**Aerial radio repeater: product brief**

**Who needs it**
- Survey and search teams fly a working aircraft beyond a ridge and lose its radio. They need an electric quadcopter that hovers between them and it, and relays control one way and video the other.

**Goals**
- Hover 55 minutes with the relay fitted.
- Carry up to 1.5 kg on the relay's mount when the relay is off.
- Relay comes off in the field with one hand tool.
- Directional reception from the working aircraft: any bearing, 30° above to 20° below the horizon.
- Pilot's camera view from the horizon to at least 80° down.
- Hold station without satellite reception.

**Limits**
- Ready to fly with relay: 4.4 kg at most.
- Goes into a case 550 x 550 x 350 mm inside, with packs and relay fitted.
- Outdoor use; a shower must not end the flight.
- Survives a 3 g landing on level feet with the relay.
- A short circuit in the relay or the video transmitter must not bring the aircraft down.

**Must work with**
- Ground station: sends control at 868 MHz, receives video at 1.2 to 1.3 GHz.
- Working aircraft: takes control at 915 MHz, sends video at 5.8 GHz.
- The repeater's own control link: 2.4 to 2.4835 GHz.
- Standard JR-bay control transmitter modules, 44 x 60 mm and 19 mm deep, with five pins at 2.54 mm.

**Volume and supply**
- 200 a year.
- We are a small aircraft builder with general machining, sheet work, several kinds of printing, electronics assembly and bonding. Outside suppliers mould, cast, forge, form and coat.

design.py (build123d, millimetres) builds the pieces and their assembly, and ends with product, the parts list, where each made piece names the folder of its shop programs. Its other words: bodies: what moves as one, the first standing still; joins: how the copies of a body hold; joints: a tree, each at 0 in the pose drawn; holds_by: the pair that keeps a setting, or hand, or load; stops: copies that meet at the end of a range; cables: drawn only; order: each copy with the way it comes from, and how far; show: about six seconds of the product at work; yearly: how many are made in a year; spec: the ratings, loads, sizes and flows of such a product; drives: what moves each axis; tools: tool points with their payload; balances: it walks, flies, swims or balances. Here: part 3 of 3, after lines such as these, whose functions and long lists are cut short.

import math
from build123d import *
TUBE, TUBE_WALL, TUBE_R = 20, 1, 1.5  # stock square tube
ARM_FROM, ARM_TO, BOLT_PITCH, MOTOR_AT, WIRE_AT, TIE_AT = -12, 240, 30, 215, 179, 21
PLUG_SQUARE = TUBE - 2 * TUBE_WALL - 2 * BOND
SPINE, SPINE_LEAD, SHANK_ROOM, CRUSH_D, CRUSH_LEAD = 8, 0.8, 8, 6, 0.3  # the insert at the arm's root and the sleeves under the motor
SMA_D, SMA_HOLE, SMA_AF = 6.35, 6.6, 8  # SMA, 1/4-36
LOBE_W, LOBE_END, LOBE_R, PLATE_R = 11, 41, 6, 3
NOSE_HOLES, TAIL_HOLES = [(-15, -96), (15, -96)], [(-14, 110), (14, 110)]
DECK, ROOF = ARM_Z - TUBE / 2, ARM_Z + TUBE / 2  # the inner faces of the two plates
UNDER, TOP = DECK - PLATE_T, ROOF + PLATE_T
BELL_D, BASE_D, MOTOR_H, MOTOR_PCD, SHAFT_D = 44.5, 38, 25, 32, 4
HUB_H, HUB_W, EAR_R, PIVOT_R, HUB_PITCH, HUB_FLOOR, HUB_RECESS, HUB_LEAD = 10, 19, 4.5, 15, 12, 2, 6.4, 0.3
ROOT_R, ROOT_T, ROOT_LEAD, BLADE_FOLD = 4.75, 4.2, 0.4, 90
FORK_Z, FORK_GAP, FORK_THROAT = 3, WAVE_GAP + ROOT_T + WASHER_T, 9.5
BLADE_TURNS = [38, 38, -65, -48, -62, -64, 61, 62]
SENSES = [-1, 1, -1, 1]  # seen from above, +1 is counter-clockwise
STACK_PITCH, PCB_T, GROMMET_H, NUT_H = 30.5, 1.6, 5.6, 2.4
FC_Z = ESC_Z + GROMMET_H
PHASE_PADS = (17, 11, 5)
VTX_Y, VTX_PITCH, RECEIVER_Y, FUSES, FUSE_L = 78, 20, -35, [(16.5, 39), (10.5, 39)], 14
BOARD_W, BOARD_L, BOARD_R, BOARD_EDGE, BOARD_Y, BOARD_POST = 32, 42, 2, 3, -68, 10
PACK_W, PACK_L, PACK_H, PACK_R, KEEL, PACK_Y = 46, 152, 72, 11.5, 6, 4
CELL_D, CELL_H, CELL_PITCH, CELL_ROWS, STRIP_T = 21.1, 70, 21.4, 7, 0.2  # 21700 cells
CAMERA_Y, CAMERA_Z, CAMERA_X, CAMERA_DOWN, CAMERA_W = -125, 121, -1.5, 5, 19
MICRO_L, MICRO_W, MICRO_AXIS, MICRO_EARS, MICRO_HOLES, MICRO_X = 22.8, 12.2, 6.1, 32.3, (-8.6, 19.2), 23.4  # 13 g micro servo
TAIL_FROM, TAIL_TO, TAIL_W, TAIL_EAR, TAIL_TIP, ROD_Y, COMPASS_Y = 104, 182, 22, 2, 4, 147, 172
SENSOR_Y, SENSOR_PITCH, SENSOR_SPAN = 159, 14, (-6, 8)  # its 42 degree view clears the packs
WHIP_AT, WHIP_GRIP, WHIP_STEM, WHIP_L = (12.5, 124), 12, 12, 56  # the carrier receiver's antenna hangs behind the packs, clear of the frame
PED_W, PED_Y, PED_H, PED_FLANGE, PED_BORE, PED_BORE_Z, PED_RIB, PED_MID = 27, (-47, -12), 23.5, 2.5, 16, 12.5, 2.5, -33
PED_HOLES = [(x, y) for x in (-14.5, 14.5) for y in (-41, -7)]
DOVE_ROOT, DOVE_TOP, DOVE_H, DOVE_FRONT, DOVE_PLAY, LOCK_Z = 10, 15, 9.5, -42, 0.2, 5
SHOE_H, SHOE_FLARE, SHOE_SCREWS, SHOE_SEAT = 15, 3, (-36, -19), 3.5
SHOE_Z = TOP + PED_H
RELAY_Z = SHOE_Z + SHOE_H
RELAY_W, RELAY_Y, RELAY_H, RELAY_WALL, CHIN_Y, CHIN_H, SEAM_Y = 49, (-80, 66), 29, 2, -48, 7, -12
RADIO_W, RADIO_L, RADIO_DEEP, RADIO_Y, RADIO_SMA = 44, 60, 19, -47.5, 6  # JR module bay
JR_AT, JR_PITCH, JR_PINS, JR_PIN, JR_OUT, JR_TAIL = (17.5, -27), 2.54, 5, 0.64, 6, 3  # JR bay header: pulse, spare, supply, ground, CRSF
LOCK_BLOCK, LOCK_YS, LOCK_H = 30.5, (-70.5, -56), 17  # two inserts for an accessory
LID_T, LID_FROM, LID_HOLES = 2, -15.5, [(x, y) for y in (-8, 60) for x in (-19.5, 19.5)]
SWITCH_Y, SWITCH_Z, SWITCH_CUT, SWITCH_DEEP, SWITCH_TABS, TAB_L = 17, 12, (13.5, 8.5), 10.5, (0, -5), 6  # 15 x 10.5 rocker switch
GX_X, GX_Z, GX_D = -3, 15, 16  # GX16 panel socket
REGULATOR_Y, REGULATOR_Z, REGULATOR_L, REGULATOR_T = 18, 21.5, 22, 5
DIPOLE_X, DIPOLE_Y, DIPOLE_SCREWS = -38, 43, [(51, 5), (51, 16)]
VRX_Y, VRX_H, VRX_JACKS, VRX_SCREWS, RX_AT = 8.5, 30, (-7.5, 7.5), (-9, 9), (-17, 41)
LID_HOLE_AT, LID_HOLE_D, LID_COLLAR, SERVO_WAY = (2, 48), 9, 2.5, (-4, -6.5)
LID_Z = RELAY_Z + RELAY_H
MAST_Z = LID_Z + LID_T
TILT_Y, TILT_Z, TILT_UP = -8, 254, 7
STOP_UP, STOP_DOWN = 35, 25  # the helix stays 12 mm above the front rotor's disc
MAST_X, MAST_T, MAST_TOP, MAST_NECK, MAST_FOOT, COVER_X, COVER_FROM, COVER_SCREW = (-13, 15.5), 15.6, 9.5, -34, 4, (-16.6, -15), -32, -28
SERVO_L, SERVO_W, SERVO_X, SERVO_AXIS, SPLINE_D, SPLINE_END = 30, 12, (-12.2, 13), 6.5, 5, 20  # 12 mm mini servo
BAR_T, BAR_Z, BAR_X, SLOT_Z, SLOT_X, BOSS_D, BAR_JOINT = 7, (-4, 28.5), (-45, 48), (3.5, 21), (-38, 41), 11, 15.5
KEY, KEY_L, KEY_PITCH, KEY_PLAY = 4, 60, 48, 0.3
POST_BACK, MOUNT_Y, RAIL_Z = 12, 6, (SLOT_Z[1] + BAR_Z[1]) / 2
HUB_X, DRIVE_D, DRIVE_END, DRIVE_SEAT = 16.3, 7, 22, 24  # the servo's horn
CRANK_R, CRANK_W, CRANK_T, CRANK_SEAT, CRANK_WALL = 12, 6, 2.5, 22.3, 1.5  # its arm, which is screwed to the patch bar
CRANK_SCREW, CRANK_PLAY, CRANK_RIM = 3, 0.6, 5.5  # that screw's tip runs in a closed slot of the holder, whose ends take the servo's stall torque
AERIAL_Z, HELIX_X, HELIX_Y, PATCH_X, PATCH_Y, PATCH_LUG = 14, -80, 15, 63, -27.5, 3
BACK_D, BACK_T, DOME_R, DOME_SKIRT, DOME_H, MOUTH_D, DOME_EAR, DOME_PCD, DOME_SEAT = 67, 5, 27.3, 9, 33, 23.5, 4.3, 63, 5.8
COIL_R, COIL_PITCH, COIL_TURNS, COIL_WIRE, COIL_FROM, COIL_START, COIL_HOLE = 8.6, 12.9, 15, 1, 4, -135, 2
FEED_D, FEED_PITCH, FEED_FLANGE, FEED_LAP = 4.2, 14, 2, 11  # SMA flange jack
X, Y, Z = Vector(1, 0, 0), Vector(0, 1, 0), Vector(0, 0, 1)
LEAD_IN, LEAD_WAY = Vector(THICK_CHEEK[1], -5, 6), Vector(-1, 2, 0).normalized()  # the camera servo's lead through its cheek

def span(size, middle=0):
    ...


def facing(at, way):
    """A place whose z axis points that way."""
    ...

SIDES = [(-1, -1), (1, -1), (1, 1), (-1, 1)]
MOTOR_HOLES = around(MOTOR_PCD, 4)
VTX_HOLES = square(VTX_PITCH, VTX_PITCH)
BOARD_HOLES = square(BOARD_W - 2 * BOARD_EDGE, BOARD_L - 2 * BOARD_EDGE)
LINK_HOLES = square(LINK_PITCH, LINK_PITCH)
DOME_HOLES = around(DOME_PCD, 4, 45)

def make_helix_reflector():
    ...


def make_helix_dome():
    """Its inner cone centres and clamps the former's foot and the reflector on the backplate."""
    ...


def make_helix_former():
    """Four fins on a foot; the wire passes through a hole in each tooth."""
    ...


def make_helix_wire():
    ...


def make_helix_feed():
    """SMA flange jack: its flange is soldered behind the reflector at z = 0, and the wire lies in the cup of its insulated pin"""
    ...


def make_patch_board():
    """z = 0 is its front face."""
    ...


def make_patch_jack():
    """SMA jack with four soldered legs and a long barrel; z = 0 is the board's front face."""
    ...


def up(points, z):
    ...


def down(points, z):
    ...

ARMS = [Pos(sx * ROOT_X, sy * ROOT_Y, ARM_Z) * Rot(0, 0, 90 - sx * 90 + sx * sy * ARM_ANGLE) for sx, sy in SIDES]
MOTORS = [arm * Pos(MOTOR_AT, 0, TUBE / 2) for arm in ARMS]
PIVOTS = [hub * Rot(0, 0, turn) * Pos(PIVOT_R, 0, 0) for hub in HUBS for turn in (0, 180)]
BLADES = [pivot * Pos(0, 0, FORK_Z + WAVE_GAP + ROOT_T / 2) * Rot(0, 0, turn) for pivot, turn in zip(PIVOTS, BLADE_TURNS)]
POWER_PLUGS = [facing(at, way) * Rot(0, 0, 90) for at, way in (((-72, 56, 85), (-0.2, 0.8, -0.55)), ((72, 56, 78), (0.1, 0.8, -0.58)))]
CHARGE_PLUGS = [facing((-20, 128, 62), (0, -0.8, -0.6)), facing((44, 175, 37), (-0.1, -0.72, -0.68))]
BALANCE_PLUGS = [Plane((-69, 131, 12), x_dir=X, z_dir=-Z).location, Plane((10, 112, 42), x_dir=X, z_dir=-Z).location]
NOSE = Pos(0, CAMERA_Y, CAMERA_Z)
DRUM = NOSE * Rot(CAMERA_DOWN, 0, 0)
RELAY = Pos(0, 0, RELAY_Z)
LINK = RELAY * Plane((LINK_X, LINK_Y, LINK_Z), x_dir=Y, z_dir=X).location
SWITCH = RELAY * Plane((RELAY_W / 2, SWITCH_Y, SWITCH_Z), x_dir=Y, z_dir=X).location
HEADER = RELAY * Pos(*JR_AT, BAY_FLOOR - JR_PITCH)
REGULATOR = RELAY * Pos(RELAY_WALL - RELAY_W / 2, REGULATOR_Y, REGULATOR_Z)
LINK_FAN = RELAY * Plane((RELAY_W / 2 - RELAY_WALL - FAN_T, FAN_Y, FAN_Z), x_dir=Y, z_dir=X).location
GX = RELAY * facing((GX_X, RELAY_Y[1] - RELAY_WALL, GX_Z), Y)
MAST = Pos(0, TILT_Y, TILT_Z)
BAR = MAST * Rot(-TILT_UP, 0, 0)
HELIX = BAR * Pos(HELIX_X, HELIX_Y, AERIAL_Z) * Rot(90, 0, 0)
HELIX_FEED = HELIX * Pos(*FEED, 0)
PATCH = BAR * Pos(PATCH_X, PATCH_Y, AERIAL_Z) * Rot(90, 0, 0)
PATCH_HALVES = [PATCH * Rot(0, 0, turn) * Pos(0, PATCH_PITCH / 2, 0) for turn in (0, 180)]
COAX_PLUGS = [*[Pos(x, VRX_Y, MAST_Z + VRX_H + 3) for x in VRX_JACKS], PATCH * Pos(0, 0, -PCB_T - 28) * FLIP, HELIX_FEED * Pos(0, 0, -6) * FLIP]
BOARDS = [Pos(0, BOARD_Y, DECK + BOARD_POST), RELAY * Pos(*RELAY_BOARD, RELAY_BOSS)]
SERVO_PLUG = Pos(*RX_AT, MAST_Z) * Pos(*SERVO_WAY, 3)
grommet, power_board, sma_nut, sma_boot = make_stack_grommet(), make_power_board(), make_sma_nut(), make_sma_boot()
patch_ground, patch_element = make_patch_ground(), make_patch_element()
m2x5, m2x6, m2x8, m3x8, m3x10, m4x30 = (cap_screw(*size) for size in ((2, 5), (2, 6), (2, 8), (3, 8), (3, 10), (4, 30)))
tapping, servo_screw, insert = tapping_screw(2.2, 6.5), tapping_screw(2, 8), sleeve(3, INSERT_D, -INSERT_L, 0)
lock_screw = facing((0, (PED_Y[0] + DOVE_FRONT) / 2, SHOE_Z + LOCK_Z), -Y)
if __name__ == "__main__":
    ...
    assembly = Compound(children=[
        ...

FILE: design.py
        HELIX * make_helix_reflector(),  # Helix reflector-1
        HELIX * make_helix_former(),  # Helix former-1
        HELIX * Pos(0, 0, COIL_FROM) * Rot(0, 0, COIL_START) * make_helix_wire(),  # Helix wire-1
        HELIX * make_helix_dome(),  # Helix dome-1
        HELIX_FEED * make_helix_feed(),  # Helix feed-1
        PATCH * make_patch_board(),  # Patch board-1
        *[at * patch_ground for at in PATCH_HALVES],  # Patch ground
        *[at * patch_element for at in PATCH_HALVES],  # Patch element
        PATCH * make_patch_jack(),  # Patch jack-1
        *[at * sma_nut for at in COAX_PLUGS],  # Coax plug
        *[at * sma_boot for at in COAX_PLUGS],  # Coax boot

        *[at * m3x8 for at in up(NOSE_HOLES, TOP) + down(NOSE_HOLES + TAIL_HOLES, UNDER) + up(LID_HOLES[2:], MAST_Z) + [lock_screw]],  # Short screw, nylon patch
        *[at * m3x10 for at in up(PED_HOLES, TOP + PED_FLANGE) + up(TAIL_HOLES, TOP) + up(LID_HOLES[:2], MAST_Z + MAST_FOOT) + [HELIX * p for p in up(DOME_HOLES, DOME_SEAT)] + [BAR * facing((SLOT_X[0] - 1.5, MOUNT_Y, AERIAL_Z), X)]],  # Long screw, nylon patch
        *[at * insert for at in up(NOSE_HOLES, ROOF) + down(NOSE_HOLES, DECK) + [facing((0, DOVE_FRONT, SHOE_Z + LOCK_Z), -Y)]],  # Insert
        *[at * insert for at in up(LID_HOLES, LID_Z) + down([(0, y) for y in SHOE_SCREWS], RELAY_Z) + [RELAY * facing((LOCK_BLOCK, y, LOCK_H), X) for y in LOCK_YS]],  # Insert
        *[at * insert for at in [HELIX * p for p in up(DOME_HOLES, 0)] + [BAR * facing((BAR_X[0], MOUNT_Y, AERIAL_Z), X)]],  # Insert
        *[NOSE * facing((MICRO_X, y, 0), X) * servo_screw for y in MICRO_HOLES],  # Servo screw
        *[BOARDS[1] * at * tapping for at in up(BOARD_HOLES, PCB_T)],  # Tapping screw
        *[LINK * at * tapping for at in up(LINK_HOLES, PCB_T)],  # Tapping screw
        *[RELAY * facing((-RELAY_W / 2 - 2, y, z), -X) * tapping for y, z in DIPOLE_SCREWS],  # Tapping screw
        *[MAST * facing((COVER_X[1], y, COVER_SCREW), -X) * tapping for y in span(8)],  # Tapping screw
    ])


# ---------------------------------------------------------------- product

def copies(name, first, last=None):
    return [f"{name}-{k}" for k in range(first, (last or first) + 1)]


def share(name, k, count):
    """The copies of a piece that belong to the k-th of several like groups."""
    return copies(name, k * count + 1, (k + 1) * count)


def point(place, x=0, y=0, z=0):
    return [round(v, 2) for v in (place * Pos(x, y, z)).position]


def way(place, x=0, y=0, z=0):
    return [round(v, 4) for v in (place * Pos(x, y, z)).position - place.position]


def made(name, material, finish, **more):
    return {name: {"folder": name.lower().replace(" ", "_"), "material": material, "finish": finish, **more}}


def bought(name, what, material, finish, grams, *threads, **more):
    return {name: {"bought": what, "material": material, "finish": finish, "grams": grams, **({"threads": list(threads)} if threads else {}), **more}}


def thread(d, start, end, male=False):
    return {"male": male, "d": d, "pitch": {2: 0.4, 3: 0.5, 4: 0.7, SMA_D: 0.7, GX_D: 1}[d], "from": list(start), "to": list(end)}


def put(names, direction=None, travel=30, **more):
    return {"put": [names] if isinstance(names, str) else names, **({"from": list(direction), "travel": travel} if direction else {}), **more}


def cable(d, finish, points, start=None, end=None, bodies=()):
    """A cable through these points; bodies names what carries the last of them, if not the frame."""
    spots = [Vector(*p) for p in points]
    legs = [(b - a).normalized() for a, b in zip(spots, spots[1:])]
    ways = [Vector(*start) if start else legs[0], *(a + b for a, b in zip(legs, legs[1:])), Vector(*end) if end else legs[-1]]
    owners = ["frame"] * (len(spots) - len(bodies)) + list(bodies)
    return {"d": d, "finish": finish, "through": [[body, [round(v, 1) for v in p], [round(v, 2) for v in w.normalized()]] for body, p, w in zip(owners, spots, ways)]}


def servo_lead(points, start, end=None):
    """Ground, supply and pulse side by side along one way."""
    across, stations = Z, []
    for body, p, w in cable(1, ORANGE, points, start, end)["through"]:
        across = (across - Vector(*w) * across.dot(Vector(*w))).normalized()
        stations.append((body, Vector(*p), across, w))
    return [{"d": 1, "finish": finish, "through": [[body, [round(v, 2) for v in p + side * k], w] for body, p, side, w in stations]}
            for k, finish in ((-1, "#6a3a24 plastic"), (0, "#d8482a plastic"), (1, ORANGE))]


MOTOR = "brushless outrunner motor 4008, 330 KV, 18 slots, 24 poles, 25.2 V, 21 A peak, sensorless"
PACK = "lithium-ion battery pack 7S2P of 21700 cells, 25.2 V 10 Ah, with balance lead"
XT60 = "XT60 connector pair with heat-shrink boots, 60 A"
ESC = "four-channel brushless speed controller, 8S, 55 A, with grommets"
FC = "F4 flight controller with gyroscope, accelerometer and barometer, 5 V, with grommets"
CAMERA = "analogue micro camera 19 mm, 5 V 0.6 W"
MICRO_SERVO = "hobby servo micro 13 g, metal gears, potentiometer, 0.18 N m"
TILT_SERVO = "digital mini servo 12 mm, metal gears, potentiometer, 1 N m"
CONTROL_TX = "control transmitter module 915 MHz, JR bay, with fan, 5 V 5 W"
LINK_TX = "video transmitter board 1.2 GHz band 1.6 W, two channels only (1258 and 1280 MHz), with low-pass filter at its output (50 dB from 2.4 GHz), 7 to 36 V, with heat sink"
JR_HEADER = "JR bay header, 5 gold-plated pins at 2.54 mm, with solder tails"
MOXON, V_DIPOLE, ROD = "Moxon antenna 915 MHz, 5.15 dBi, SMA", "V dipole antenna 1.2 to 1.3 GHz on semi-rigid lead, SMA", "omnidirectional antenna 3.3 GHz on a semi-rigid stem, SMA"
PATCH_UNIT, PIGTAIL, STRAP = "double patch antenna 5.8 GHz, 11 dBi, SMA", "SMA plug of an RG316 lead", "battery strap 25 mm, hook and loop, with steel buckle"
ANODISED, BLACK, TAN, PLUG_YELLOW = "#26272a anodised aluminium", "#1d1d1f plastic", "#b8996a plastic", "#f0b030 plastic"
RED, DARK, ORANGE, YELLOW, COAX, BLUE = "#b5202a rubber", "black rubber", "#f08a30 plastic", "#d8c030 plastic", "#e2b49a plastic", "#2f6fd8 plastic"
UP, DOWN, FORE, AFT, PLUS, MINUS = (0, 0, 1), (0, 0, -1), (0, -1, 0), (0, 1, 0), (1, 0, 0), (-1, 0, 0)

pieces = {
    **made("Bottom plate", "aluminium 6061-T6", ANODISED), **made("Top plate", "aluminium 6061-T6", ANODISED),
    **made("Arm", "aluminium 6063-T6", ANODISED), **made("Clamp plate", "aluminium 6061-T6", ANODISED),
    **{k: v for name in ("Leg", "Battery tray", "Tail bracket", "Relay housing", "Relay lid", "Servo holder", "Servo cover", "Helix backplate") for k, v in made(name, "PETG", BLACK).items()},
    **{k: v for name in ("Camera bracket", "Camera drum", "Pedestal", "Relay shoe", "Helix bar", "Patch bar", "Bar joiner") for k, v in made(name, "PA12", BLACK).items()},
    **made("Dipole holder", "PETG", "#8d8f93 plastic"), **made("Helix dome", "PETG", TAN), **made("Helix former", "PETG", TAN),
    **made("Helix wire", "copper", "copper"), **made("Helix reflector", "brass C260", "brass"),
    **made("Propeller hub", "aluminium 6061-T6", "aluminium", threads=[thread(3, (x, 0, 0), (x, 0, FORK_Z)) for x in span(2 * PIVOT_R)]),
    **made("Blade CW", "PA6-GF30", "#333437 plastic"), **made("Blade CCW", "PA6-GF30", "#333437 plastic"),
    **made("Tray bush", "aluminium 6061-T6", "aluminium"), **made("Crush sleeve", "aluminium 6061-T6", "aluminium"), **made("Pivot sleeve", "stainless steel 303", "stainless steel"),
    **made("Arm insert", "aluminium 6061-T6", "aluminium", threads=[thread(4, (x, 0, SHANK_ROOM - PLUG_SQUARE / 2), (x, 0, PLUG_SQUARE / 2)) for x in (0, BOLT_PITCH)]),
    **made("Bar key", "aluminium 6061-T6", "aluminium", threads=[thread(2, (x, KEY / 2, 0), (x, -KEY / 2, 0)) for x in span(KEY_PITCH)]),
    **made("Battery pad", "foam", "black foam"), **made("Power board", "FR4", "green"),

    **bought("Motor base", MOTOR, "aluminium", "aluminium", 13, *[thread(3, (x, y, 0), (x, y, 4.2)) for x, y in MOTOR_HOLES]),
    **bought("Motor stator", MOTOR, "electrical steel", "#5f7a3a paint", 25), **bought("Motor winding", MOTOR, "copper", "copper", 16),
    **bought("Motor bearing outer", MOTOR, "steel", "steel", 0.7), **bought("Motor bearing inner", MOTOR, "steel", "steel", 0.3),
    **bought("Motor shaft", MOTOR, "steel", "steel", 2.6), **bought("Motor circlip", MOTOR, "steel", "blackened steel", 0.06),
    **bought("Motor rotor", MOTOR, "steel", "black paint", 8.7), **bought("Motor magnets", MOTOR, "neodymium", "nickel", 7.5),
    **bought("Motor cap", MOTOR, "aluminium", "aluminium", 9, *[thread(3, (0, y, MOTOR_H), (0, y, 19.6)) for y in span(HUB_PITCH)]),

    **bought("Blade washer", "ptfe washer M4, 4.3 x 9 x 0.3", "PTFE", "white plastic", 0.03),
    **bought("Wave washer", "single-wave spring washer 4.4 x 9 x 0.15, free height 1.1, 23 N/mm", "stainless spring steel 301", "stainless steel", 0.06, flexible=True),
    **bought("Wire grommet", "rubber grommet for an 8 mm hole", "rubber EPDM", "black rubber", 0.1),
    **bought("Cable tie", "cable tie 3.6 x 140, nylon, 180 N", "PA6", "black plastic", 0.5, flexible=True),

    **bought("Battery pack", PACK, "PVC", "#262628 plastic", 52), **bought("Cell", PACK, "steel", "#4a9a6a plastic", 69),
    **bought("Link strip", PACK, "nickel", "nickel", 1.7), **bought("End strip", PACK, "nickel", "nickel", 0.6),
    **bought("Battery strap", STRAP, "fabric", "black fabric", 10), **bought("Strap buckle", STRAP, "stainless steel", "stainless steel", 2),
    **bought("XT60 socket", XT60, "PA6", PLUG_YELLOW, 3.5), **bought("XT60 plug", XT60, "PA6", PLUG_YELLOW, 3.5), **bought("XT60 boot", XT60, "PVC", "black plastic", 0.6),
    **bought("Balance plug", "JST XH plug, 8 ways", "PA6", "black plastic", 0.6),

    **bought("Speed controller", ESC, "FR4", "black plastic", 18), **bought("Lower grommet", ESC, "silicone", "#3f62d0 rubber", 0.1),
    **bought("Flight controller", FC, "FR4", "#22389a plastic", 9.6), **bought("Upper grommet", FC, "silicone", "#3f62d0 rubber", 0.1),
    **bought("Capacitor", "electrolytic capacitor 1000 uF 50 V, low ESR", "aluminium", "black plastic", 5),
    **bought("Branch fuse", "axial fuse 3 A slow, 125 V, in a heat-shrink sleeve", "PVC", "black plastic", 0.4),
    **bought("Video transmitter", "video transmitter 3.3 GHz 2 W, 7 to 36 V, in a finned case", "aluminium", "aluminium", 26, *[thread(2, (x, y, 0), (x, y, 5)) for x, y in VTX_HOLES]),
    **bought("Optical sensor", "optical flow and range sensor, 5 V 0.5 W", "ABS", "black plastic", 5, *[thread(2, (x, 0, 0), (x, 0, -5)) for x in span(SENSOR_PITCH)]),
    **bought("Carrier receiver", "control receiver 2.4 GHz with SAW band filter (35 dB at 1.3 GHz and from 2.5 GHz) and a U.FL jack, 5 V", "FR4", "black plastic", 1.5),
    **bought("Receiver antenna", "sleeve dipole antenna 2.4 GHz on a 200 mm lead, U.FL", "TPE", "black plastic", 2),
    **bought("Compass", "compass module, 5 V", "FR4", "#d8d2cc plastic", 4),
    **bought("Board standoff", "hexagon standoff M2 x 10, female-female, 4 across flats, brass", "brass", "brass", 0.9, thread(2, (0, 0, 0), (0, 0, BOARD_POST))),
    **bought("Tail standoff", "round standoff M3 x 18, female-female, aluminium", "aluminium", "aluminium", 0.6, thread(3, (0, 0, 0), (0, 0, TUBE - TAIL_EAR))),
    **bought("SMA bulkhead", "SMA bulkhead jack of a semi-flexible lead", "brass", "brass", 3, thread(SMA_D, (0, 0, 0), (0, 0, 11), True)),
    **bought("SMA panel nut", "SMA panel nut 1/4-36", "brass", "brass", 0.4, thread(SMA_D, (0, 0, 0), (0, 0, 2))),
    **bought("Rod antenna plug", ROD, "brass", "brass", 3, thread(SMA_D, (0, 0, 0), (0, 0, 4))), **bought("Rod antenna", ROD, "ABS", "black plastic", 12),

    **bought("Camera", CAMERA, "ABS", "black plastic", 8, *[thread(2, (x, 0, 0), (x - math.copysign(4.5, x), 0, 0)) for x in span(CAMERA_W)]),
    **bought("Camera lens", CAMERA, "glass", "#4a4866 plastic", 0.3),
    **bought("Camera servo case", MICRO_SERVO, "PA6", "black plastic", 12.7), **bought("Camera servo output", MICRO_SERVO, "brass", "brass", 0.7),
    **bought("Camera servo horn", MICRO_SERVO, "POM", "black plastic", 0.3), **bought("Camera servo case screw", MICRO_SERVO, "steel", "nickel", 0.01),
    **bought("Pivot bush", "brass spacer sleeve 2.2 x 4 x 4", "brass", "brass", 0.3),

    **bought("Control transmitter", CONTROL_TX, "ABS", "#a9abb3 plastic", 52, thread(SMA_D, (0, -RADIO_L / 2 - 2, RADIO_SMA + 0.8), (0, -RADIO_L / 2 - 10, RADIO_SMA + 0.8), True)),
    **bought("Transmitter fan", CONTROL_TX, "PBT", "black plastic", 0.5),
    **bought("Bay header bar", JR_HEADER, "PBT-GF30", "black plastic", 0.1), **bought("Bay header pin", JR_HEADER, "brass", "gold", 0.04),
    **bought("Link fan", "axial fan 20 x 20 x 6, 5 V 0.4 W, 2 m3/h", "PBT", "black plastic", 2),
    **bought("Servo regulator", "step-down regulator module (UBEC), 7 to 42 V in, 5 V 3 A out, 5 A peak, short-circuit proof, in a shrink sleeve", "FR4", "black plastic", 3),
    **bought("Tab sleeve", "heat-shrink sleeve 4.8, 2 to 1, 8 long", "polyolefin", "black plastic", 0.05),
    **bought("Frame antenna stem", MOXON, "brass", "black plastic", 7, thread(SMA_D, (0, 0, 0), (0, 0, 6))), **bought("Frame antenna", MOXON, "FR4", "#a39c9a paint", 7),
    **bought("Link transmitter", LINK_TX, "FR4", "#9a9a98 paint", 14, thread(SMA_D, (18.5, 0, PCB_T / 2), (26.5, 0, PCB_T / 2), True)),
    **bought("V antenna plug", V_DIPOLE, "brass", "brass", 3, thread(SMA_D, (0, 0, 0), (0, 0, 4))),
    **bought("V antenna lead", V_DIPOLE, "copper", BLUE, 4), **bought("V antenna", V_DIPOLE, "FR4", "#6f9cc8 paint", 2),
    **bought("Dipole", "T dipole antenna 868 MHz", "TPE", "black plastic", 3),
    **bought("Video receiver", "diversity video receiver 5.8 GHz, 5 V 2 W", "aluminium", "black paint", 18,
             *[thread(SMA_D, (x, 0, VRX_H), (x, 0, VRX_H + 7), True) for x in VRX_JACKS], *[thread(2, (x, 0, 0), (x, 0, 5)) for x in VRX_SCREWS]),
    **bought("Control receiver", "control receiver 868 MHz with SAW band filter, CRSF output and separately fed servo outputs, 5 V", "FR4", "#77787a plastic", 3),
    **bought("Servo plug", "servo plug, 3 ways, keyed", "PA6", "black plastic", 0.3),
    **bought("Relay switch", "miniature snap-in rocker switch, 1-pole, 3 A", "PA6", "black plastic", 2),
    **bought("Relay socket", "GX aviation connector, 16 mm panel socket, 6 pins, 125 V, 5 A", "zinc", "nickel", 9, thread(GX_D, (0, 0, 0), (0, 0, 11.5), True)),
    **bought("Socket nut", "panel nut M16x1", "brass", "nickel", 1.4, thread(GX_D, (0, 0, 0), (0, 0, 2))),
    **bought("Relay plug", "GX aviation plug GX16-6, 6 contacts, 7 mm cable, 200 V, 5 A", "zinc", "nickel", 23, thread(GX_D, (0, 0, 4.5), (0, 0, 11.5))),
    **bought("Tilt servo case", TILT_SERVO, "aluminium", "black paint", 24), **bought("Tilt servo horn", TILT_SERVO, "aluminium", "aluminium", 0.6, thread(CRANK_SCREW, (HUB_X, CRANK_R, 0), (HUB_X + CRANK_T, CRANK_R, 0))),
    **bought("Tilt servo output", TILT_SERVO, "steel", "steel", 1, thread(2, (0, 0, SPLINE_END), (0, 0, SERVO_X[1] + 0.5))),
    **bought("Helix feed", "SMA jack with two-hole flange", "brass", "brass", 3.5, thread(SMA_D, (0, 0, -FEED_FLANGE), (0, 0, -FEED_FLANGE - 8), True)),
    **bought("Patch board", PATCH_UNIT, "FR4", "black paint", 9), **bought("Patch ground", PATCH_UNIT, "copper", "#d9bd82 paint", 0.5),
    **bought("Patch element", PATCH_UNIT, "FR4", "black paint", 1.8),
    **bought("Patch jack", PATCH_UNIT, "brass", "brass", 6, thread(SMA_D, (0, 0, PATCH_Y + BAR_T / 2), (0, 0, -PCB_T - 32), True)),
    **bought("Coax plug", PIGTAIL, "brass", "brass", 2.5, thread(SMA_D, (0, 0, 0), (0, 0, 4))), **bought("Coax boot", PIGTAIL, "PVC", "black plastic", 0.2),

    **bought("Serrated flange nut", "serrated flange nut M4, class 8, zinc plated", "steel", "zinc steel", 1.5, thread(4, (0, 0, 0), (0, 0, 4.6))),
    **{name: {"bought": size, "finish": finish} for name, size, finish in (
        ("Motor screw, nylon patch", "ISO7380 M3x25", "stainless steel"), ("Hub screw, thread lock", "ISO7380 M3x6", "stainless steel"),
        ("Pivot screw, thread lock", "ISO7380 M3x10", "stainless steel"),
        ("Horn arm screw, nylon patch", "ISO4762 M3x10", "blackened steel"), ("Stop pin", "ISO2338 3x8", "stainless steel"),
        ("Inner arm bolt", "ISO7380 M4x35", "zinc steel"), ("Outer arm bolt", "ISO4762 M4x30", "zinc steel"), ("Stack screw", "ISO7380 M3x20", "stainless steel"),
        ("Stack nut", "ISO4032 M3", "stainless steel"), ("Lock nut", "ISO10511 M3", "stainless steel"), ("Module screw, nylon patch", "ISO4762 M2x6", "stainless steel"),
        ("Camera screw, nylon patch", "ISO4762 M2x12", "blackened steel"), ("Horn screw, nylon patch", "ISO4762 M2x8", "stainless steel"),
        ("Shoe screw, nylon patch", "ISO7380 M3x8", "stainless steel"), ("Short screw, nylon patch", "ISO4762 M3x8", "blackened steel"),
        ("Long screw, nylon patch", "ISO4762 M3x10", "blackened steel"), ("Sensor screw, nylon patch", "ISO4762 M2x8", "blackened steel"),
        ("Key screw, nylon patch", "ISO4762 M2x5", "blackened steel"), ("Servo screw", "TAPPING 2x8", "stainless steel"),
        ("Insert", "INSERT M3x4", "brass"), ("Tapping screw", "TAPPING 2.2x6.5", "stainless steel"), ("Idler pin", "ISO2338 3x10", "stainless steel"))},
}

SHORT, LONG, MODULE = "Short screw, nylon patch", "Long screw, nylon patch", "Module screw, nylon patch"
STATOR_PARTS = (("Motor base", 1), ("Motor stator", 1), ("Motor winding", 1), ("Motor bearing outer", 2))
BELL_PARTS = (("Motor cap", 1), ("Motor rotor", 1), ("Motor magnets", 1), ("Motor shaft", 1), ("Motor circlip", 1), ("Motor bearing inner", 2))
HUB_PARTS = (("Propeller hub", 1), ("Hub screw, thread lock", 2), ("Pivot screw, thread lock", 2), ("Pivot sleeve", 2), ("Wave washer", 2), ("Blade washer", 2))
PACK_PARTS = (("Battery pack", 1), ("Cell", 2 * CELL_ROWS), ("Link strip", CELL_ROWS - 1), ("End strip", 2))
PATCH_COPIES = ["Patch board-1", "Patch jack-1", *copies("Patch ground", 1, 2), *copies("Patch element", 1, 2)]
BLADE_COPIES = [f"Blade {'CCW' if SENSES[k // 2] > 0 else 'CW'}-{k // 4 * 2 + k % 2 + 1}" for k in range(8)]
INSERT_HOSTS = ["Camera bracket-1"] * 4 + ["Pedestal-1"] + ["Relay housing-1"] * 8 + ["Helix backplate-1"] * 5


def parts(kinds, k):
    return [name for kind, count in kinds for name in share(kind, k, count)]


def coax_plug(k):
    return [f"Coax plug-{k}", f"Coax boot-{k}"]


def arm_steps(k):
    """Insert and leg are bonded in a jig, on pins through the tube's holes."""
    outward = way(ARMS[k], x=1)
    return {"group": f"arm {k + 1}", "steps": [
        {"group": f"leg {k + 1}", "steps": [put(share("Leg", k, 1)), put(share("Crush sleeve", k, 2), UP)]},
        put(share("Arm", k, 1)), put(share("Arm insert", k, 1), way(ARMS[k], x=-1), 60), put(f"@leg {k + 1}", outward, 55), put(share("Wire grommet", k, 1), UP, 10),
        put(parts(STATOR_PARTS + BELL_PARTS, k), UP), put(share("Clamp plate", k, 1), DOWN), put(share("Motor screw, nylon patch", k, 4), DOWN)]}


def propeller_steps(k):
    """A hub's two blades are paired within 0.05 g. Each goes into its fork with its washers threaded on the sleeve; the rotor is then balanced with tape."""
    steps = [put(share("Propeller hub", k, 1), UP, 15), put(share("Hub screw, thread lock", k, 2), UP, 20)]
    for j in (2 * k, 2 * k + 1):
        stack = [put(share("Pivot sleeve", j, 1)), put(share("Wave washer", j, 1), UP, 10), put(BLADE_COPIES[j], UP, 15), put(share("Blade washer", j, 1), UP, 10)]
        steps += [{"group": f"root {j + 1}", "steps": stack}, put(f"@root {j + 1}", way(PIVOTS[j], x=1), 15), put(share("Pivot screw, thread lock", j, 1), UP, 15)]
    return steps


AHEAD, BEHIND = way(HELIX, z=1), way(HELIX, z=-1)
order = [
    put("Bottom plate-1"),
    put(copies("Stack screw", 1, 4), DOWN), put(copies("Stack nut", 1, 4), UP),
    put(["Speed controller-1", *copies("Lower grommet", 1, 4)], UP), put("Capacitor-1", UP),
    put(["Flight controller-1", *copies("Upper grommet", 1, 4)], UP), put(copies("Lock nut", 1, 4), UP),
    put(copies("Branch fuse", 1, 2), UP), put("Video transmitter-1", UP), put("Carrier receiver-1", UP),
    put(copies("Board standoff", 1, 4), UP), put(copies(MODULE, 1, 8), DOWN), put("Power board-1", UP), put(copies(MODULE, 9, 12), UP),
    put(copies("Tail standoff", 1, 2), UP), put(copies(SHORT, 5, 6), DOWN),
    {"group": "tail", "steps": [put("Tail bracket-1"), put("SMA bulkhead-1", DOWN), put("SMA panel nut-1", UP),
                                put("Optical sensor-1", DOWN), put(copies("Sensor screw, nylon patch", 1, 2), UP), put("Compass-1", UP), put("Receiver antenna-1", DOWN, 20)]},
    put("@tail", UP),
    {"group": "drum", "steps": [put("Camera drum-1"), put(["Camera-1", "Camera lens-1"], way(DRUM, y=1), 40), put("Camera servo horn-1", PLUS)]},
    {"group": "camera", "steps": [
        put("Camera bracket-1"), put(copies("Insert", 1, 2), UP), put(copies("Insert", 3, 4), DOWN), put("@drum", FORE, 40),
        put(["Camera servo case-1", "Camera servo output-1", *copies("Camera servo case screw", 1, 4)], PLUS), put(copies("Servo screw", 1, 2), PLUS), put("Pivot bush-1", MINUS), put("Camera screw, nylon patch-1", MINUS)]},
    put("@camera", UP, 40), put(copies(SHORT, 3, 4), DOWN),
    # Each bolt screws into its arm's insert at once, and then stands as a stud for the top plate
    *[step for k in range(4) for step in (arm_steps(k), put(f"@arm {k + 1}", UP), put(share("Outer arm bolt", k, 1), DOWN, 40))],
    {"group": "tray", "steps": [put("Battery tray-1"), put(copies("Tray bush", 1, 4), UP, 10)]},
    put("@tray", DOWN), put(copies("Inner arm bolt", 1, 4), DOWN, 50),
    {"group": "roof", "steps": [put("Top plate-1"), put("Pedestal-1", UP), put("Insert-5", FORE), put(copies(LONG, 1, 4), UP, 40), put(copies("Lock nut", 5, 8), DOWN)]},
    put("@roof", UP), put(copies("Serrated flange nut", 1, 8), UP), put(copies(SHORT, 1, 2) + copies(LONG, 5, 6), UP),
    put(["Rod antenna plug-1", "Rod antenna-1"], UP),
    {"group": "reflector", "steps": [put("Helix reflector-1"), put("Helix feed-1", BEHIND)]},
    {"group": "former", "steps": [put("Helix former-1"), put("Helix wire-1", in_place="threaded")]},
    {"group": "helix", "steps": [
        put("Helix backplate-1"), put(copies("Insert", 14, 17), AHEAD), put("Insert-18", PLUS),
        put("@reflector", AHEAD), put("@former", AHEAD), put("Helix dome-1", AHEAD, 205), put(copies(LONG, 9, 12), AHEAD),
        put("Helix bar-1", PLUS), put(copies(LONG, 13), PLUS, 15), put(["Idler pin-1", "Stop pin-1"], PLUS, 12), put("Bar key-1", PLUS, 20), put("Key screw, nylon patch-1", BEHIND, 12)]},
    {"group": "mast", "steps": [
        put("Servo holder-1"), put(["Tilt servo case-1", "Tilt servo output-1"], MINUS, 40), put("Servo cover-1", MINUS), put(copies("Tapping screw", 11, 12), MINUS)]},
    {"group": "lid", "steps": [put("Relay lid-1"), put("Video receiver-1", UP), put(copies(MODULE, 13, 14), DOWN), put("Control receiver-1", UP),
                               put(coax_plug(1), UP), put(coax_plug(2), UP)]},
    {"group": "switch", "steps": [put("Relay switch-1"), put(copies("Tab sleeve", 1, 2), MINUS, 10)]},
    {"group": "relay", "steps": [
        put("Relay housing-1"), put(copies("Insert", 6, 9), UP), put(copies("Insert", 10, 11), DOWN), put(copies("Insert", 12, 13), PLUS),
        put("Relay shoe-1", DOWN), put(copies("Shoe screw, nylon patch", 1, 2), DOWN),
        put("Relay socket-1", path=[[0, -15, 0], [0, 0, 30]]), put("Socket nut-1", AFT),
        put("Power board-2", UP), put(copies("Tapping screw", 1, 4), UP), put("@switch", PLUS),
        put(["Bay header bar-1", *copies("Bay header pin", 1, JR_PINS)], UP), put("Servo regulator-1", UP), put("Link fan-1", UP),
        put("Link transmitter-1", PLUS), put(copies("Tapping screw", 5, 8), PLUS),
        put("Dipole holder-1", MINUS), put(copies("Tapping screw", 9, 10), MINUS), put("Dipole-1", UP, 60),
        put(["Control transmitter-1", "Transmitter fan-1"], UP),
        put("@lid", UP), put(copies(SHORT, 7, 8), UP), put("@mast", UP), put(copies(LONG, 7, 8), UP), put("Servo plug-1", UP), put("Tilt servo horn-1", PLUS),
        put("@helix", MINUS), put("Bar joiner-1", PLUS, 50), put("Patch bar-1", PLUS), put(["Horn screw, nylon patch-1", "Horn arm screw, nylon patch-1"], PLUS, 40), put("Key screw, nylon patch-2", BEHIND, 12),
        put(PATCH_COPIES, AHEAD), put("SMA panel nut-2", BEHIND),
        put(coax_plug(3), BEHIND), put(coax_plug(4), BEHIND),
        put(["Frame antenna stem-1", "Frame antenna-1"], FORE), put(["V antenna plug-1", "V antenna lead-1", "V antenna-1"], AFT, 12)]},
    put("@relay", FORE, 40), put(copies(SHORT, 9), FORE), put("Relay plug-1", AFT, 15), put("Cable tie-1", in_place="tied"),
    *[step for k in range(4) for step in propeller_steps(k)],
    put("Battery pad-1", DOWN), put(parts(PACK_PARTS, 0), DOWN), put(parts(PACK_PARTS, 1), DOWN), put("Battery strap-1", in_place="tied"), put("Strap buckle-1", PLUS, 10),
    # The sockets come on the frame's leads and the plugs on the packs'; they are mated last, and parted on the ground
    *[put([f"XT60 socket-{k}", f"XT60 boot-{k}", f"XT60 plug-{k}", f"XT60 boot-{k + 2}"], DOWN) for k in (1, 2)],
    *[put([f"XT60 plug-{k}", f"XT60 boot-{k + 2}"], AFT) for k in (3, 4)], put(copies("Balance plug", 1, 2), AFT),
]

# Rails
#   25.2 V (29.4 V full): two packs in parallel, each through an XT60 and 12 AWG to the speed controller's tabs; 20 A in hover, 52 A at full thrust.
#     The packs have no cut-out, which would drop the aircraft: the flight controller reads their voltage, warns the pilot and starts the return at 3.3 V a cell.
#     Three branches leave the tabs, and none shares a fuse with another:
#       flight: straight to power board 1 (0.4 A), which has its own 1.5 A fuse;
#       relay: 3 A fuse 1, the GX16 and the rocker switch to power board 2 (0.5 A), the servo regulator (0.6 A at stall) and the link transmitter (0.3 A);
#       video: 3 A fuse 2 to the video transmitter (0.4 A).
#   5 V carrier, 2 A: power board 1 to the flight controller, which passes it to camera, camera servo (0.8 A at stall), receiver, optical sensor and compass; 1.4 A at most.
#   5 V relay, 2 A: power board 2, by one pair of contacts to the bay header and the control transmitter (1 A), by the other to both receivers and the link fan (0.6 A).
#   5 V servo, 3 A: the servo regulator to the control receiver's servo pins, for the tilt servo alone (2 A at stall).
# Drives and inputs
#   Motors 1 to 4: one bridge each of the speed controller (55 A), three 18 AWG phases inside the arm, 21 A peak; sensorless, no brake.
#   Camera servo: a pulse output of the flight controller. Tilt servo: a pulse output of the control receiver. Each has its own potentiometer.
#   Gyroscope and barometer are on the flight controller; optical sensor, compass and receiver reach its sockets by their own leads.
#   There is no stop button: the radio disarms the speed controller, and the XT60s isolate the packs.
# Relayed signals
#   Control: in at 868 MHz by the dipole and the control receiver, whose filter shuts out 915 MHz; by a yellow CRSF wire to pin 5 of the bay header; out at 915 MHz by the Moxon.
#   Video: in at 5.8 GHz by helix and patch; by a yellow wire from the video receiver to the link transmitter; out at 1258 or 1280 MHz by its low-pass filter and the V antenna.
#     The link transmitter has no channel whose second harmonic falls in the carrier receiver's 2.4 GHz band; that receiver's filter shuts out the link and its harmonic.
# A lead of several cores is one cable here, and the small plugs at the boards' sockets are left off
cables = []
for at, (sx, sy) in zip(ARMS, SIDES):
    for k, pad in enumerate(PHASE_PADS):
        side, lane = 2.1 * (k - 1), -6.4 * sx * sy
        run = [(MOTOR_AT - 17, side, 15.5), (WIRE_AT + 7, side, 16.5), (WIRE_AT, side, 9.5), (WIRE_AT - 8, side, 2), (80, lane, side), *[(along, lane, side) for along in (BOLT_PITCH + 14, BOLT_PITCH / 2, ARM_FROM + 6, ARM_FROM - 1)]]
        cables.append(cable(2, DARK, [point(at, *p) for p in run] + [(sx * (24 + k), sy * (pad + 13), 127), (sx * 20.5, sy * pad, 125.3)], way(at, x=-1)))
for k, s in enumerate((-1, 1)):
    plug, charge, balance, x = POWER_PLUGS[k], CHARGE_PLUGS[k], BALANCE_PLUGS[k], s * PACK_W / 2
    for pole, finish in ((1, RED), (-1, DARK)):
        y = 28 + 2.3 * pole * s
        cables += [cable(4, finish, [(6 * pole, 24, 126), (s * 24, y - 2, 132.5), (s * 46, y - 2, 125), (s * 61 + 3 * pole, 25, 109), point(plug, 3.4 * pole, 0, -27)], end=way(plug, z=1)),
                   cable(4, finish, [point(plug, 3.4 * pole, 0, 19), (s * 72 + 3.4 * pole, 84, 75), (s * 63 + 2.5 * pole, 87, 86), (s * 45, 90 + 2.3 * pole, 88), (x + 2.5 * pole + s * 3, 92, 84), (x + 2.5 * pole, 80, 80)], way(plug, z=1), FORE),
                   cable(3.5, finish, [(x + 3 * pole, 80, 48), point(charge, 3.4 * pole, 0, 19)], AFT, way(charge, z=-1))]
    cables += [cable(1.1, RED if j == CELL_ROWS else DARK, [(x + 1.2 * (j - 3.5), 80, 36), point(balance, 2.5 * (j - 3.5))], AFT, DOWN) for j in range(CELL_ROWS + 1)]
CONTROL_Z = FC_Z + 5
SWITCH_IN, SWITCH_OUT = [point(SWITCH, x, 0, -SWITCH_DEEP - TAB_L) for x in SWITCH_TABS]
(RELAY_FUSE_IN, RELAY_FUSE_OUT), (VIDEO_FUSE_IN, VIDEO_FUSE_OUT) = [[(x, end, DECK + 2) for end in span(FUSE_L, y)] for x, y in FUSES]
JR_SUPPLY, JR_GROUND, JR_SIGNAL = [point(HEADER, -JR_PIN / 2, k * JR_PITCH, 1 - JR_TAIL) for k in (0, 1, 2)]
SPLICE, GX_PLUS, GX_MINUS = (-2, 9, 202), point(GX, 2, 0, -12), point(GX, -2, 0, -12)


def through_lid(x, y):
    """Up through the lid's cable hole, off its middle by x and y."""
    return [(LID_HOLE_AT[0] + x, LID_HOLE_AT[1] + y, z) for z in (LID_Z - 1, MAST_Z + LID_COLLAR + 1)]


def to_bay(x, end):
    """From above the power board down to the tunnel and along it to a tail of the bay header."""
    return [(x - 6, 36, 203), (x - 1, 4, 201), (x, -4, 192), (x, -8, 185), (x, SEAM_Y - 2, 183.5), (x, end[1] + 2, 183.5), end]


cables += [
    cable(1, "grey plastic", [(0, -21, 125.5), (0, -25, 128.5), (0, -20, CONTROL_Z)], FORE, AFT),
    cable(1.4, RED, [(9, 24, 124.8), (15, 26, 123), RELAY_FUSE_IN], end=AFT), cable(1.4, RED, [(8, 27, 124.8), (10.5, 29.3, 122.5), VIDEO_FUSE_IN], end=AFT),
    cable(1.4, RED, [(4, 22, 124.8), (10, 12, 126.5), (10, -22, 126.5), (-5, -38, 130), (-5, -46, 132)]),
    cable(1.4, DARK, [(-4, 22, 124.8), (-10, 12, 126.5), (-10, -22, 126.5), (-7, -38, 130), (-7, -46, 132)]),
    *[cable(1.4, finish, [(5 + pole, -46, 132), (5 + pole, -20, CONTROL_Z)]) for pole, finish in ((1, RED), (-1, DARK))],
    cable(2, DARK, [(-4, -20, CONTROL_Z), (-4, -44, 125), (-6, -53, 123), (-16, -63, 122), (-16, -73, 122), (-5, -82, 123), (-2, -92, 124), (-2, -104, 124), point(DRUM, CAMERA_X, 14, 1), point(DRUM, CAMERA_X, 6, 0)], bodies=("camera", "camera")),
    *servo_lead([(36.5, -131.4, 120), (35, -136, 123), (31.5, -138, 128), *[point(NOSE, *(LEAD_IN + LEAD_WAY * t + Z * rise)) for t, rise in ((-5, 2.4), (2, 2.4), (14, 2.4), (26, 2.2), (43, -2.2))], (5, -84, 123.5), (7, -60, 124), (8, -40, 125), (8, -20, CONTROL_Z)], FORE),
    *[cable(0.9, finish, [(k - 7.5, -20, CONTROL_Z), (k - 7.5, -27, 127), (k - 5, -33, 121.3)]) for k, finish in ((-1, DARK), (0, RED), (1, YELLOW))],
    cable(1.2, "grey plastic", [(6, RECEIVER_Y, 121.5), (10, -28, 126), (10.3, -21, 133), (10.3, 20, 133.5), (8, 60, 132), (7.5, 94, 132), (5.2, 104, 132), (5.2, 120, 132.5), (6.4, WHIP_AT[1] - 0.4, 133.5), (10, WHIP_AT[1], 134), (*WHIP_AT, DECK + WHIP_GRIP)], AFT, DOWN),
    cable(2, DARK, [(-3, 20, CONTROL_Z), (-3, 34, 133), (-3, 55, 132.3), (-3, 58.5, 130.5), (-3, 60, 127)]),
    cable(1.4, RED, [VIDEO_FUSE_OUT, (10, 60, 123)], AFT, AFT), cable(1.4, DARK, [(-8, 27, 124.8), (-10, 40, 125), (-10, 60, 123)]),
    cable(2, DARK, [(2, 20, CONTROL_Z), (2, 40, 134), (2, 96, 134), (3, 112, 127), (1, 126, 118.5), (-6, 140, 118.5), (-8, 151, 122), (-8, 156, 128)], end=UP),
    cable(1.5, DARK, [(5, 20, CONTROL_Z), (5, 40, 135), (5, 112, 135), (5.5, 128, 139), (7.5, 146, 139.2), (3, 155, 139.2), (2, 163, 139)]),
    cable(3.8, BLUE, [(-3, 96, 126), (-3, 112, 128), (-1, 123, 139), (17, 125, 147), (32, 127, 132), (27, 136, 113), (10, 145, 110), (0, ROD_Y, 125)], AFT, UP),
    cable(2.4, DARK, [(7, 20, CONTROL_Z), (18, 22, 128), (27, 22, 123)]),
    cable(1.4, RED, [RELAY_FUSE_OUT, (18.5, 50, 123), (21, 45, 126), (21, 32, 125), (23, 25, 124), (27, 23, 122)], AFT), cable(1.4, DARK, [(-5, 26, 124.8), (16, 26, 126), (27, 21, 122)]),
    cable(7.5, BLUE, [(28, 23, 122.5), (44, 41, 122.5)]),
    cable(4.6, DARK, [(44, 41, 122.5), point(ARMS[2], TIE_AT, -LOBE_W - 2.4, -3), (73, 68.5, 138), (66, 78, 158), (33, 106, 180), (10, 120, 191), point(GX, z=38)], end=FORE),

    cable(1.4, RED, [GX_PLUS, (-3, 42, 199), (-2, 26, 199), (0, 18.5, 194.5), (5.5, SWITCH_Y, 191), SWITCH_IN], FORE, PLUS),
    cable(1.4, RED, [SWITCH_OUT, (5.5, SWITCH_OUT[1], 191), (0.5, 11, 195), SPLICE], MINUS),
    cable(1.4, RED, [SPLICE, (-8, 22, 203), (-14, 44, 198), (-13, 49, 192), (-11.2, 43, 190)], end=FORE),
    cable(1.4, DARK, [GX_MINUS, (-9, 48, 191), (-13.2, 43, 190)], FORE, FORE),
    cable(1.2, RED, [SPLICE, (-10, 1, 202), (-18, 1, 202), point(REGULATOR, 2.5, -REGULATOR_L / 2, 1.5)], end=AFT),
    cable(1.2, DARK, [GX_MINUS, (-11, 40, 198), (-12, 6, 198), (-17, 1, 199), point(REGULATOR, 2.5, -REGULATOR_L / 2, -1.5)], FORE, AFT),
    *[cable(1.2, finish, [point(REGULATOR, 2.5, REGULATOR_L / 2, pole), (-14, 40, 202 + pole), *through_lid(-2.4, pole - 1), (-4, 41 + pole, 218), (-11, 36.5 + pole, 215)], AFT, MINUS)
      for pole, finish in ((0.7, RED), (-0.7, DARK))],
    cable(1.2, RED, [(1.2, 43, 190), (5, 48, 194), (6, 44, 201), *to_bay(10.8, JR_SUPPLY)], AFT, PLUS),
    cable(1.2, DARK, [(-2.8, 43, 190), (3, 49, 196), (4.5, 45, 202), *to_bay(12, JR_GROUND)], AFT, PLUS),
    cable(1, YELLOW, [(-10, 41, 211.5), (-5.5, 42, 215), (-1, 44, 217), *through_lid(0.4, -3)[::-1], (5, 41, 204), *to_bay(13.1, JR_SIGNAL)], PLUS, PLUS),
    cable(2, DARK, [(-0.8, 43, 190), (3, 48.5, 195), *through_lid(2.5, 0), (4, 41, 218), (2, 14.5, 218)], AFT, FORE),
    cable(2, DARK, [point(GX, 0, 2, -12), (-1.5, 48, 200), *through_lid(0, 0), (-3, 41, 220), (-11, 33, 214)], FORE),
    *[cable(1.2, finish, [(x, 43, 190), (x + 1, 48, 194), *through_lid(pole - 1, 2.6), (-4, 50 + pole, 216), (-10, 47 + pole, 211.5)], AFT, MINUS) for pole, x, finish in ((0.8, -0.8, RED), (-0.8, -4.8, DARK))],
    *[cable(1, finish, [(x, 43, 190), (x + 6, 47, 192.5), (11, 44 + pole, 196), point(LINK_FAN, pole - 4, -2, 0.4)], AFT, PLUS) for pole, x, finish in ((0.6, -0.8, RED), (-0.6, -4.8, DARK))],
    *[cable(1.1, finish, [*source, (18, SWITCH_Y + 6, 202.5 + pole), (22, SWITCH_Y + 6, 202.5 + pole), (27, SWITCH_Y + 6, 202.5 + pole), (35, 28, 200 + pole), (35.5, 34.5, 199.5 + pole)])
      for pole, finish, source in ((1, RED, [SPLICE, (10, SWITCH_Y + 3, 204)]), (-1, DARK, [GX_MINUS, (4, 42, 199), (11, 27, 201)]))],
    cable(1.1, YELLOW, [(13.5, VRX_Y, 216), (28, 14, 213), (35, 26, 204), (35.5, 34.5, 203)]),
    *servo_lead([(13, TILT_Y, 237), (20, TILT_Y, 236), (30, -2, 222), (31, -1, 208), (30, -11, 201), (30, -21, 210), (29, -17, 223), (22, -9.5, 221), (15, TILT_Y, 218.8), (0, TILT_Y, 218.8), (-15, TILT_Y, 218.8),
                 (-28, -4, 218), (-38, 12, 208), (-34, 30, 218), (-27, 36, 231), point(SERVO_PLUG, z=11)], PLUS, DOWN),

    cable(1.1, DARK, [(-24, 46, 211.5), (-32, 52, 213), (-38, 52, 212), (DIPOLE_X, DIPOLE_Y + 3.6, 212)]),
    cable(2.4, COAX, [point(COAX_PLUGS[0], z=20), (-4, 20, 281), (14, 42, 292), (45, 52, 282), point(COAX_PLUGS[2], z=20)], (0, 0.3, 1), AHEAD, ["antenna"]),
    cable(2.4, COAX, [point(COAX_PLUGS[1], z=20), (4, 22, 279), (-14, 50, 289), (-60, 62, 276), point(COAX_PLUGS[3], z=20)], (0, 0.3, 1), AHEAD, ["antenna"]),
]

TILT_RANGE = [TILT_UP - STOP_UP, TILT_UP + STOP_DOWN]
OPEN = {f"blade {k + 1}": -turn for k, turn in enumerate(BLADE_TURNS)}


def spin(turns):
    return {f"rotor {k + 1}": sense * 360 * turns for k, sense in enumerate(SENSES)}


product = {
    "name": "Aerial repeater quadcopter drone",
    "yearly": 200,
    "pieces": pieces,
    "bodies": {
        "frame": ["Bottom plate-1"],
        **{f"rotor {k + 1}": parts(BELL_PARTS + HUB_PARTS, k) for k in range(4)},
        **{f"blade {k + 1}": [name] for k, name in enumerate(BLADE_COPIES)},
        "antenna": ["Patch bar-1", "Helix bar-1", "Bar joiner-1", "Tilt servo output-1", "Tilt servo horn-1", "Horn screw, nylon patch-1", "Horn arm screw, nylon patch-1", "Idler pin-1", "Stop pin-1",
                    "Helix backplate-1", "Helix reflector-1", "Helix former-1", "Helix wire-1", "Helix dome-1", "Helix feed-1", *PATCH_COPIES, "SMA panel nut-2", *coax_plug(3), *coax_plug(4),
                    *copies(LONG, 9, 13), *copies("Insert", 14, 18), "Bar key-1", *copies("Key screw, nylon patch", 1, 2)],
        "camera": ["Camera drum-1", "Camera-1", "Camera lens-1", "Camera servo output-1", "Camera servo horn-1", "Pivot bush-1", "Camera screw, nylon patch-1"],
    },
    "joins": [
        # The knurled inserts are melted in with a hot tip
        *[[f"Insert-{k + 1}", host, "press"] for k, host in enumerate(INSERT_HOSTS)],
        ["Idler pin-1", "Helix bar-1", "press"], ["Stop pin-1", "Helix bar-1", "press"], ["Receiver antenna-1", "Tail bracket-1", "press"],
        ["Dipole-1", "Dipole holder-1", "press"], ["Relay switch-1", "Relay housing-1", "snap"], ["Control transmitter-1", "Relay housing-1", "snap"],
        ["Capacitor-1", "Speed controller-1", "solder"], ["Helix wire-1", "Helix feed-1", "solder"], ["Helix reflector-1", "Helix feed-1", "solder"],
        # Epoxy
        *[[f"{name}-{k}", f"Arm-{k}", "glue"] for name in ("Arm insert", "Leg") for k in range(1, 5)],
        *[[name, f"Leg-{k + 1}", "glue"] for k in range(4) for name in share("Crush sleeve", k, 2)],
        *[[name, "Battery tray-1", "glue"] for name in copies("Tray bush", 1, 4)], ["Bay header bar-1", "Relay housing-1", "glue"],
        # The capacitor's can is bedded on the plate in two beads of neutral-cure silicone, so that its leads don't carry it
        ["Capacitor-1", "Bottom plate-1", "glue"],
        # Shrunk on
        *[[name, "Relay switch-1", "press"] for name in copies("Tab sleeve", 1, 2)],
        # These stick on double-sided tape and peel off
        *[[name, "Bottom plate-1", "glue"] for name in copies("Branch fuse", 1, 2)], ["Servo regulator-1", "Relay housing-1", "glue"],
        ["Carrier receiver-1", "Bottom plate-1", "glue"], ["Control receiver-1", "Relay lid-1", "glue"], ["Compass-1", "Tail bracket-1", "glue"], ["Battery pad-1", "Battery tray-1", "glue"],
        # The servo plug holds by the spring of its contacts
        ["Servo plug-1", "Control receiver-1", "press"], ["Cable tie-1", "Top plate-1", "tie"],
        *[[f"Link strip-{(CELL_ROWS - 1) * p + k + 1}", name, "weld"] for p in (0, 1) for k in range(CELL_ROWS - 1) for name in share("Cell", p, 2 * CELL_ROWS)[2 * k:2 * k + 4]],
        *[[f"End strip-{2 * p + k + 1}", name, "weld"] for p in (0, 1) for k in (0, 1) for name in share("Cell", CELL_ROWS * p + (CELL_ROWS - 1) * k, 2)],
        # The strap turns back through its buckle and shuts by hook and loop; it is drawn as a closed band
        *[["Battery strap-1", name, "tie"] for name in ("Battery tray-1", "Battery pack-1", "Battery pack-2")],
    ],
    "joints": [
        *[{"name": f"rotor {k + 1}", "type": "hinge", "on": "frame", "moves": f"rotor {k + 1}", "at": point(at, z=10), "axis": UP} for k, at in enumerate(MOTORS)],
        *[{"name": f"blade {k + 1}", "type": "hinge", "on": f"rotor {k // 2 + 1}", "moves": f"blade {k + 1}", "at": point(at), "axis": UP,
           "range": [-BLADE_FOLD - BLADE_TURNS[k], BLADE_FOLD - BLADE_TURNS[k]], "holds_by": [f"Wave washer-{k + 1}", BLADE_COPIES[k]]} for k, at in enumerate(BLADES)],
        # The servo's end points are set a degree short of the stops, which hold the helix off the rotor:
        # the holder's takes the stall torque of a wrong pulse at the horn, ahead of the springy crossbar, and the cover's takes the helix's weight
        {"name": "antenna tilt", "type": "hinge", "on": "frame", "moves": "antenna", "at": point(MAST), "axis": PLUS, "range": TILT_RANGE},
        {"name": "camera tilt", "type": "hinge", "on": "frame", "moves": "camera", "at": point(NOSE), "axis": PLUS, "range": [-CAMERA_DOWN, 90 - CAMERA_DOWN]},
    ],
    "stops": [{"joint": "antenna tilt", "at": end, "between": pair} for end in TILT_RANGE
              for pair in (["Horn arm screw, nylon patch-1", "Servo holder-1"], ["Stop pin-1", "Servo cover-1"])],
    "drives": [
        # 330 rpm a volt is 0.029 N m an ampere, and 8,300 rpm at 25.2 V
        *[{"joint": f"rotor {k}", "by": [f"Motor stator-{k}", f"Motor rotor-{k}"], "rated": 0.3, "peak": 0.6, "speed": 8300 * 6} for k in range(1, 5)],
        {"joint": "antenna tilt", "by": ["Tilt servo case-1", "Tilt servo output-1"], "rated": 0.33, "peak": 1, "speed": 350},
        {"joint": "camera tilt", "by": ["Camera servo case-1", "Camera servo output-1"], "rated": 0.06, "peak": 0.18, "speed": 600},
    ],
    # The payload, of which the relay is one, rides on the pedestal's dovetail
    "tools": [{"on": "Pedestal-1", "at": [0, (DOVE_FRONT + PED_Y[1]) / 2, SHOE_Z + DOVE_H], "payload_kg": 1.5}],
    "balances": True,
    "cables": cables,
    "order": order,
    "show": [
        {"move": OPEN, "seconds": 1},
        {"move": {**spin(4), "camera tilt": 90 - CAMERA_DOWN}, "seconds": 1.5, "steady": True},
        {"move": {**spin(8), "antenna tilt": TILT_RANGE[1] - 1}, "seconds": 1.2, "steady": True},
        {"move": {**spin(12), "antenna tilt": TILT_RANGE[0] + 1, "camera tilt": 40}, "seconds": 1.5, "steady": True},
        {"move": {**spin(15), "antenna tilt": 0, "camera tilt": 0}, "seconds": 1, "steady": True},
    ],
    "spec": {"grams": 3810, "volts": 25.2, "watts": 510, "run_hours": 0.92, "use": "outdoor",
             # One rotor's full thrust, the packs at over three times their weight, and the payload at twice its own
             "loads": [{"on": "Motor base-2", "newtons": 20, "way": UP}, {"on": "Battery tray-1", "newtons": 70, "way": DOWN}, {"on": "Pedestal-1", "newtons": 30, "way": DOWN}]},
}
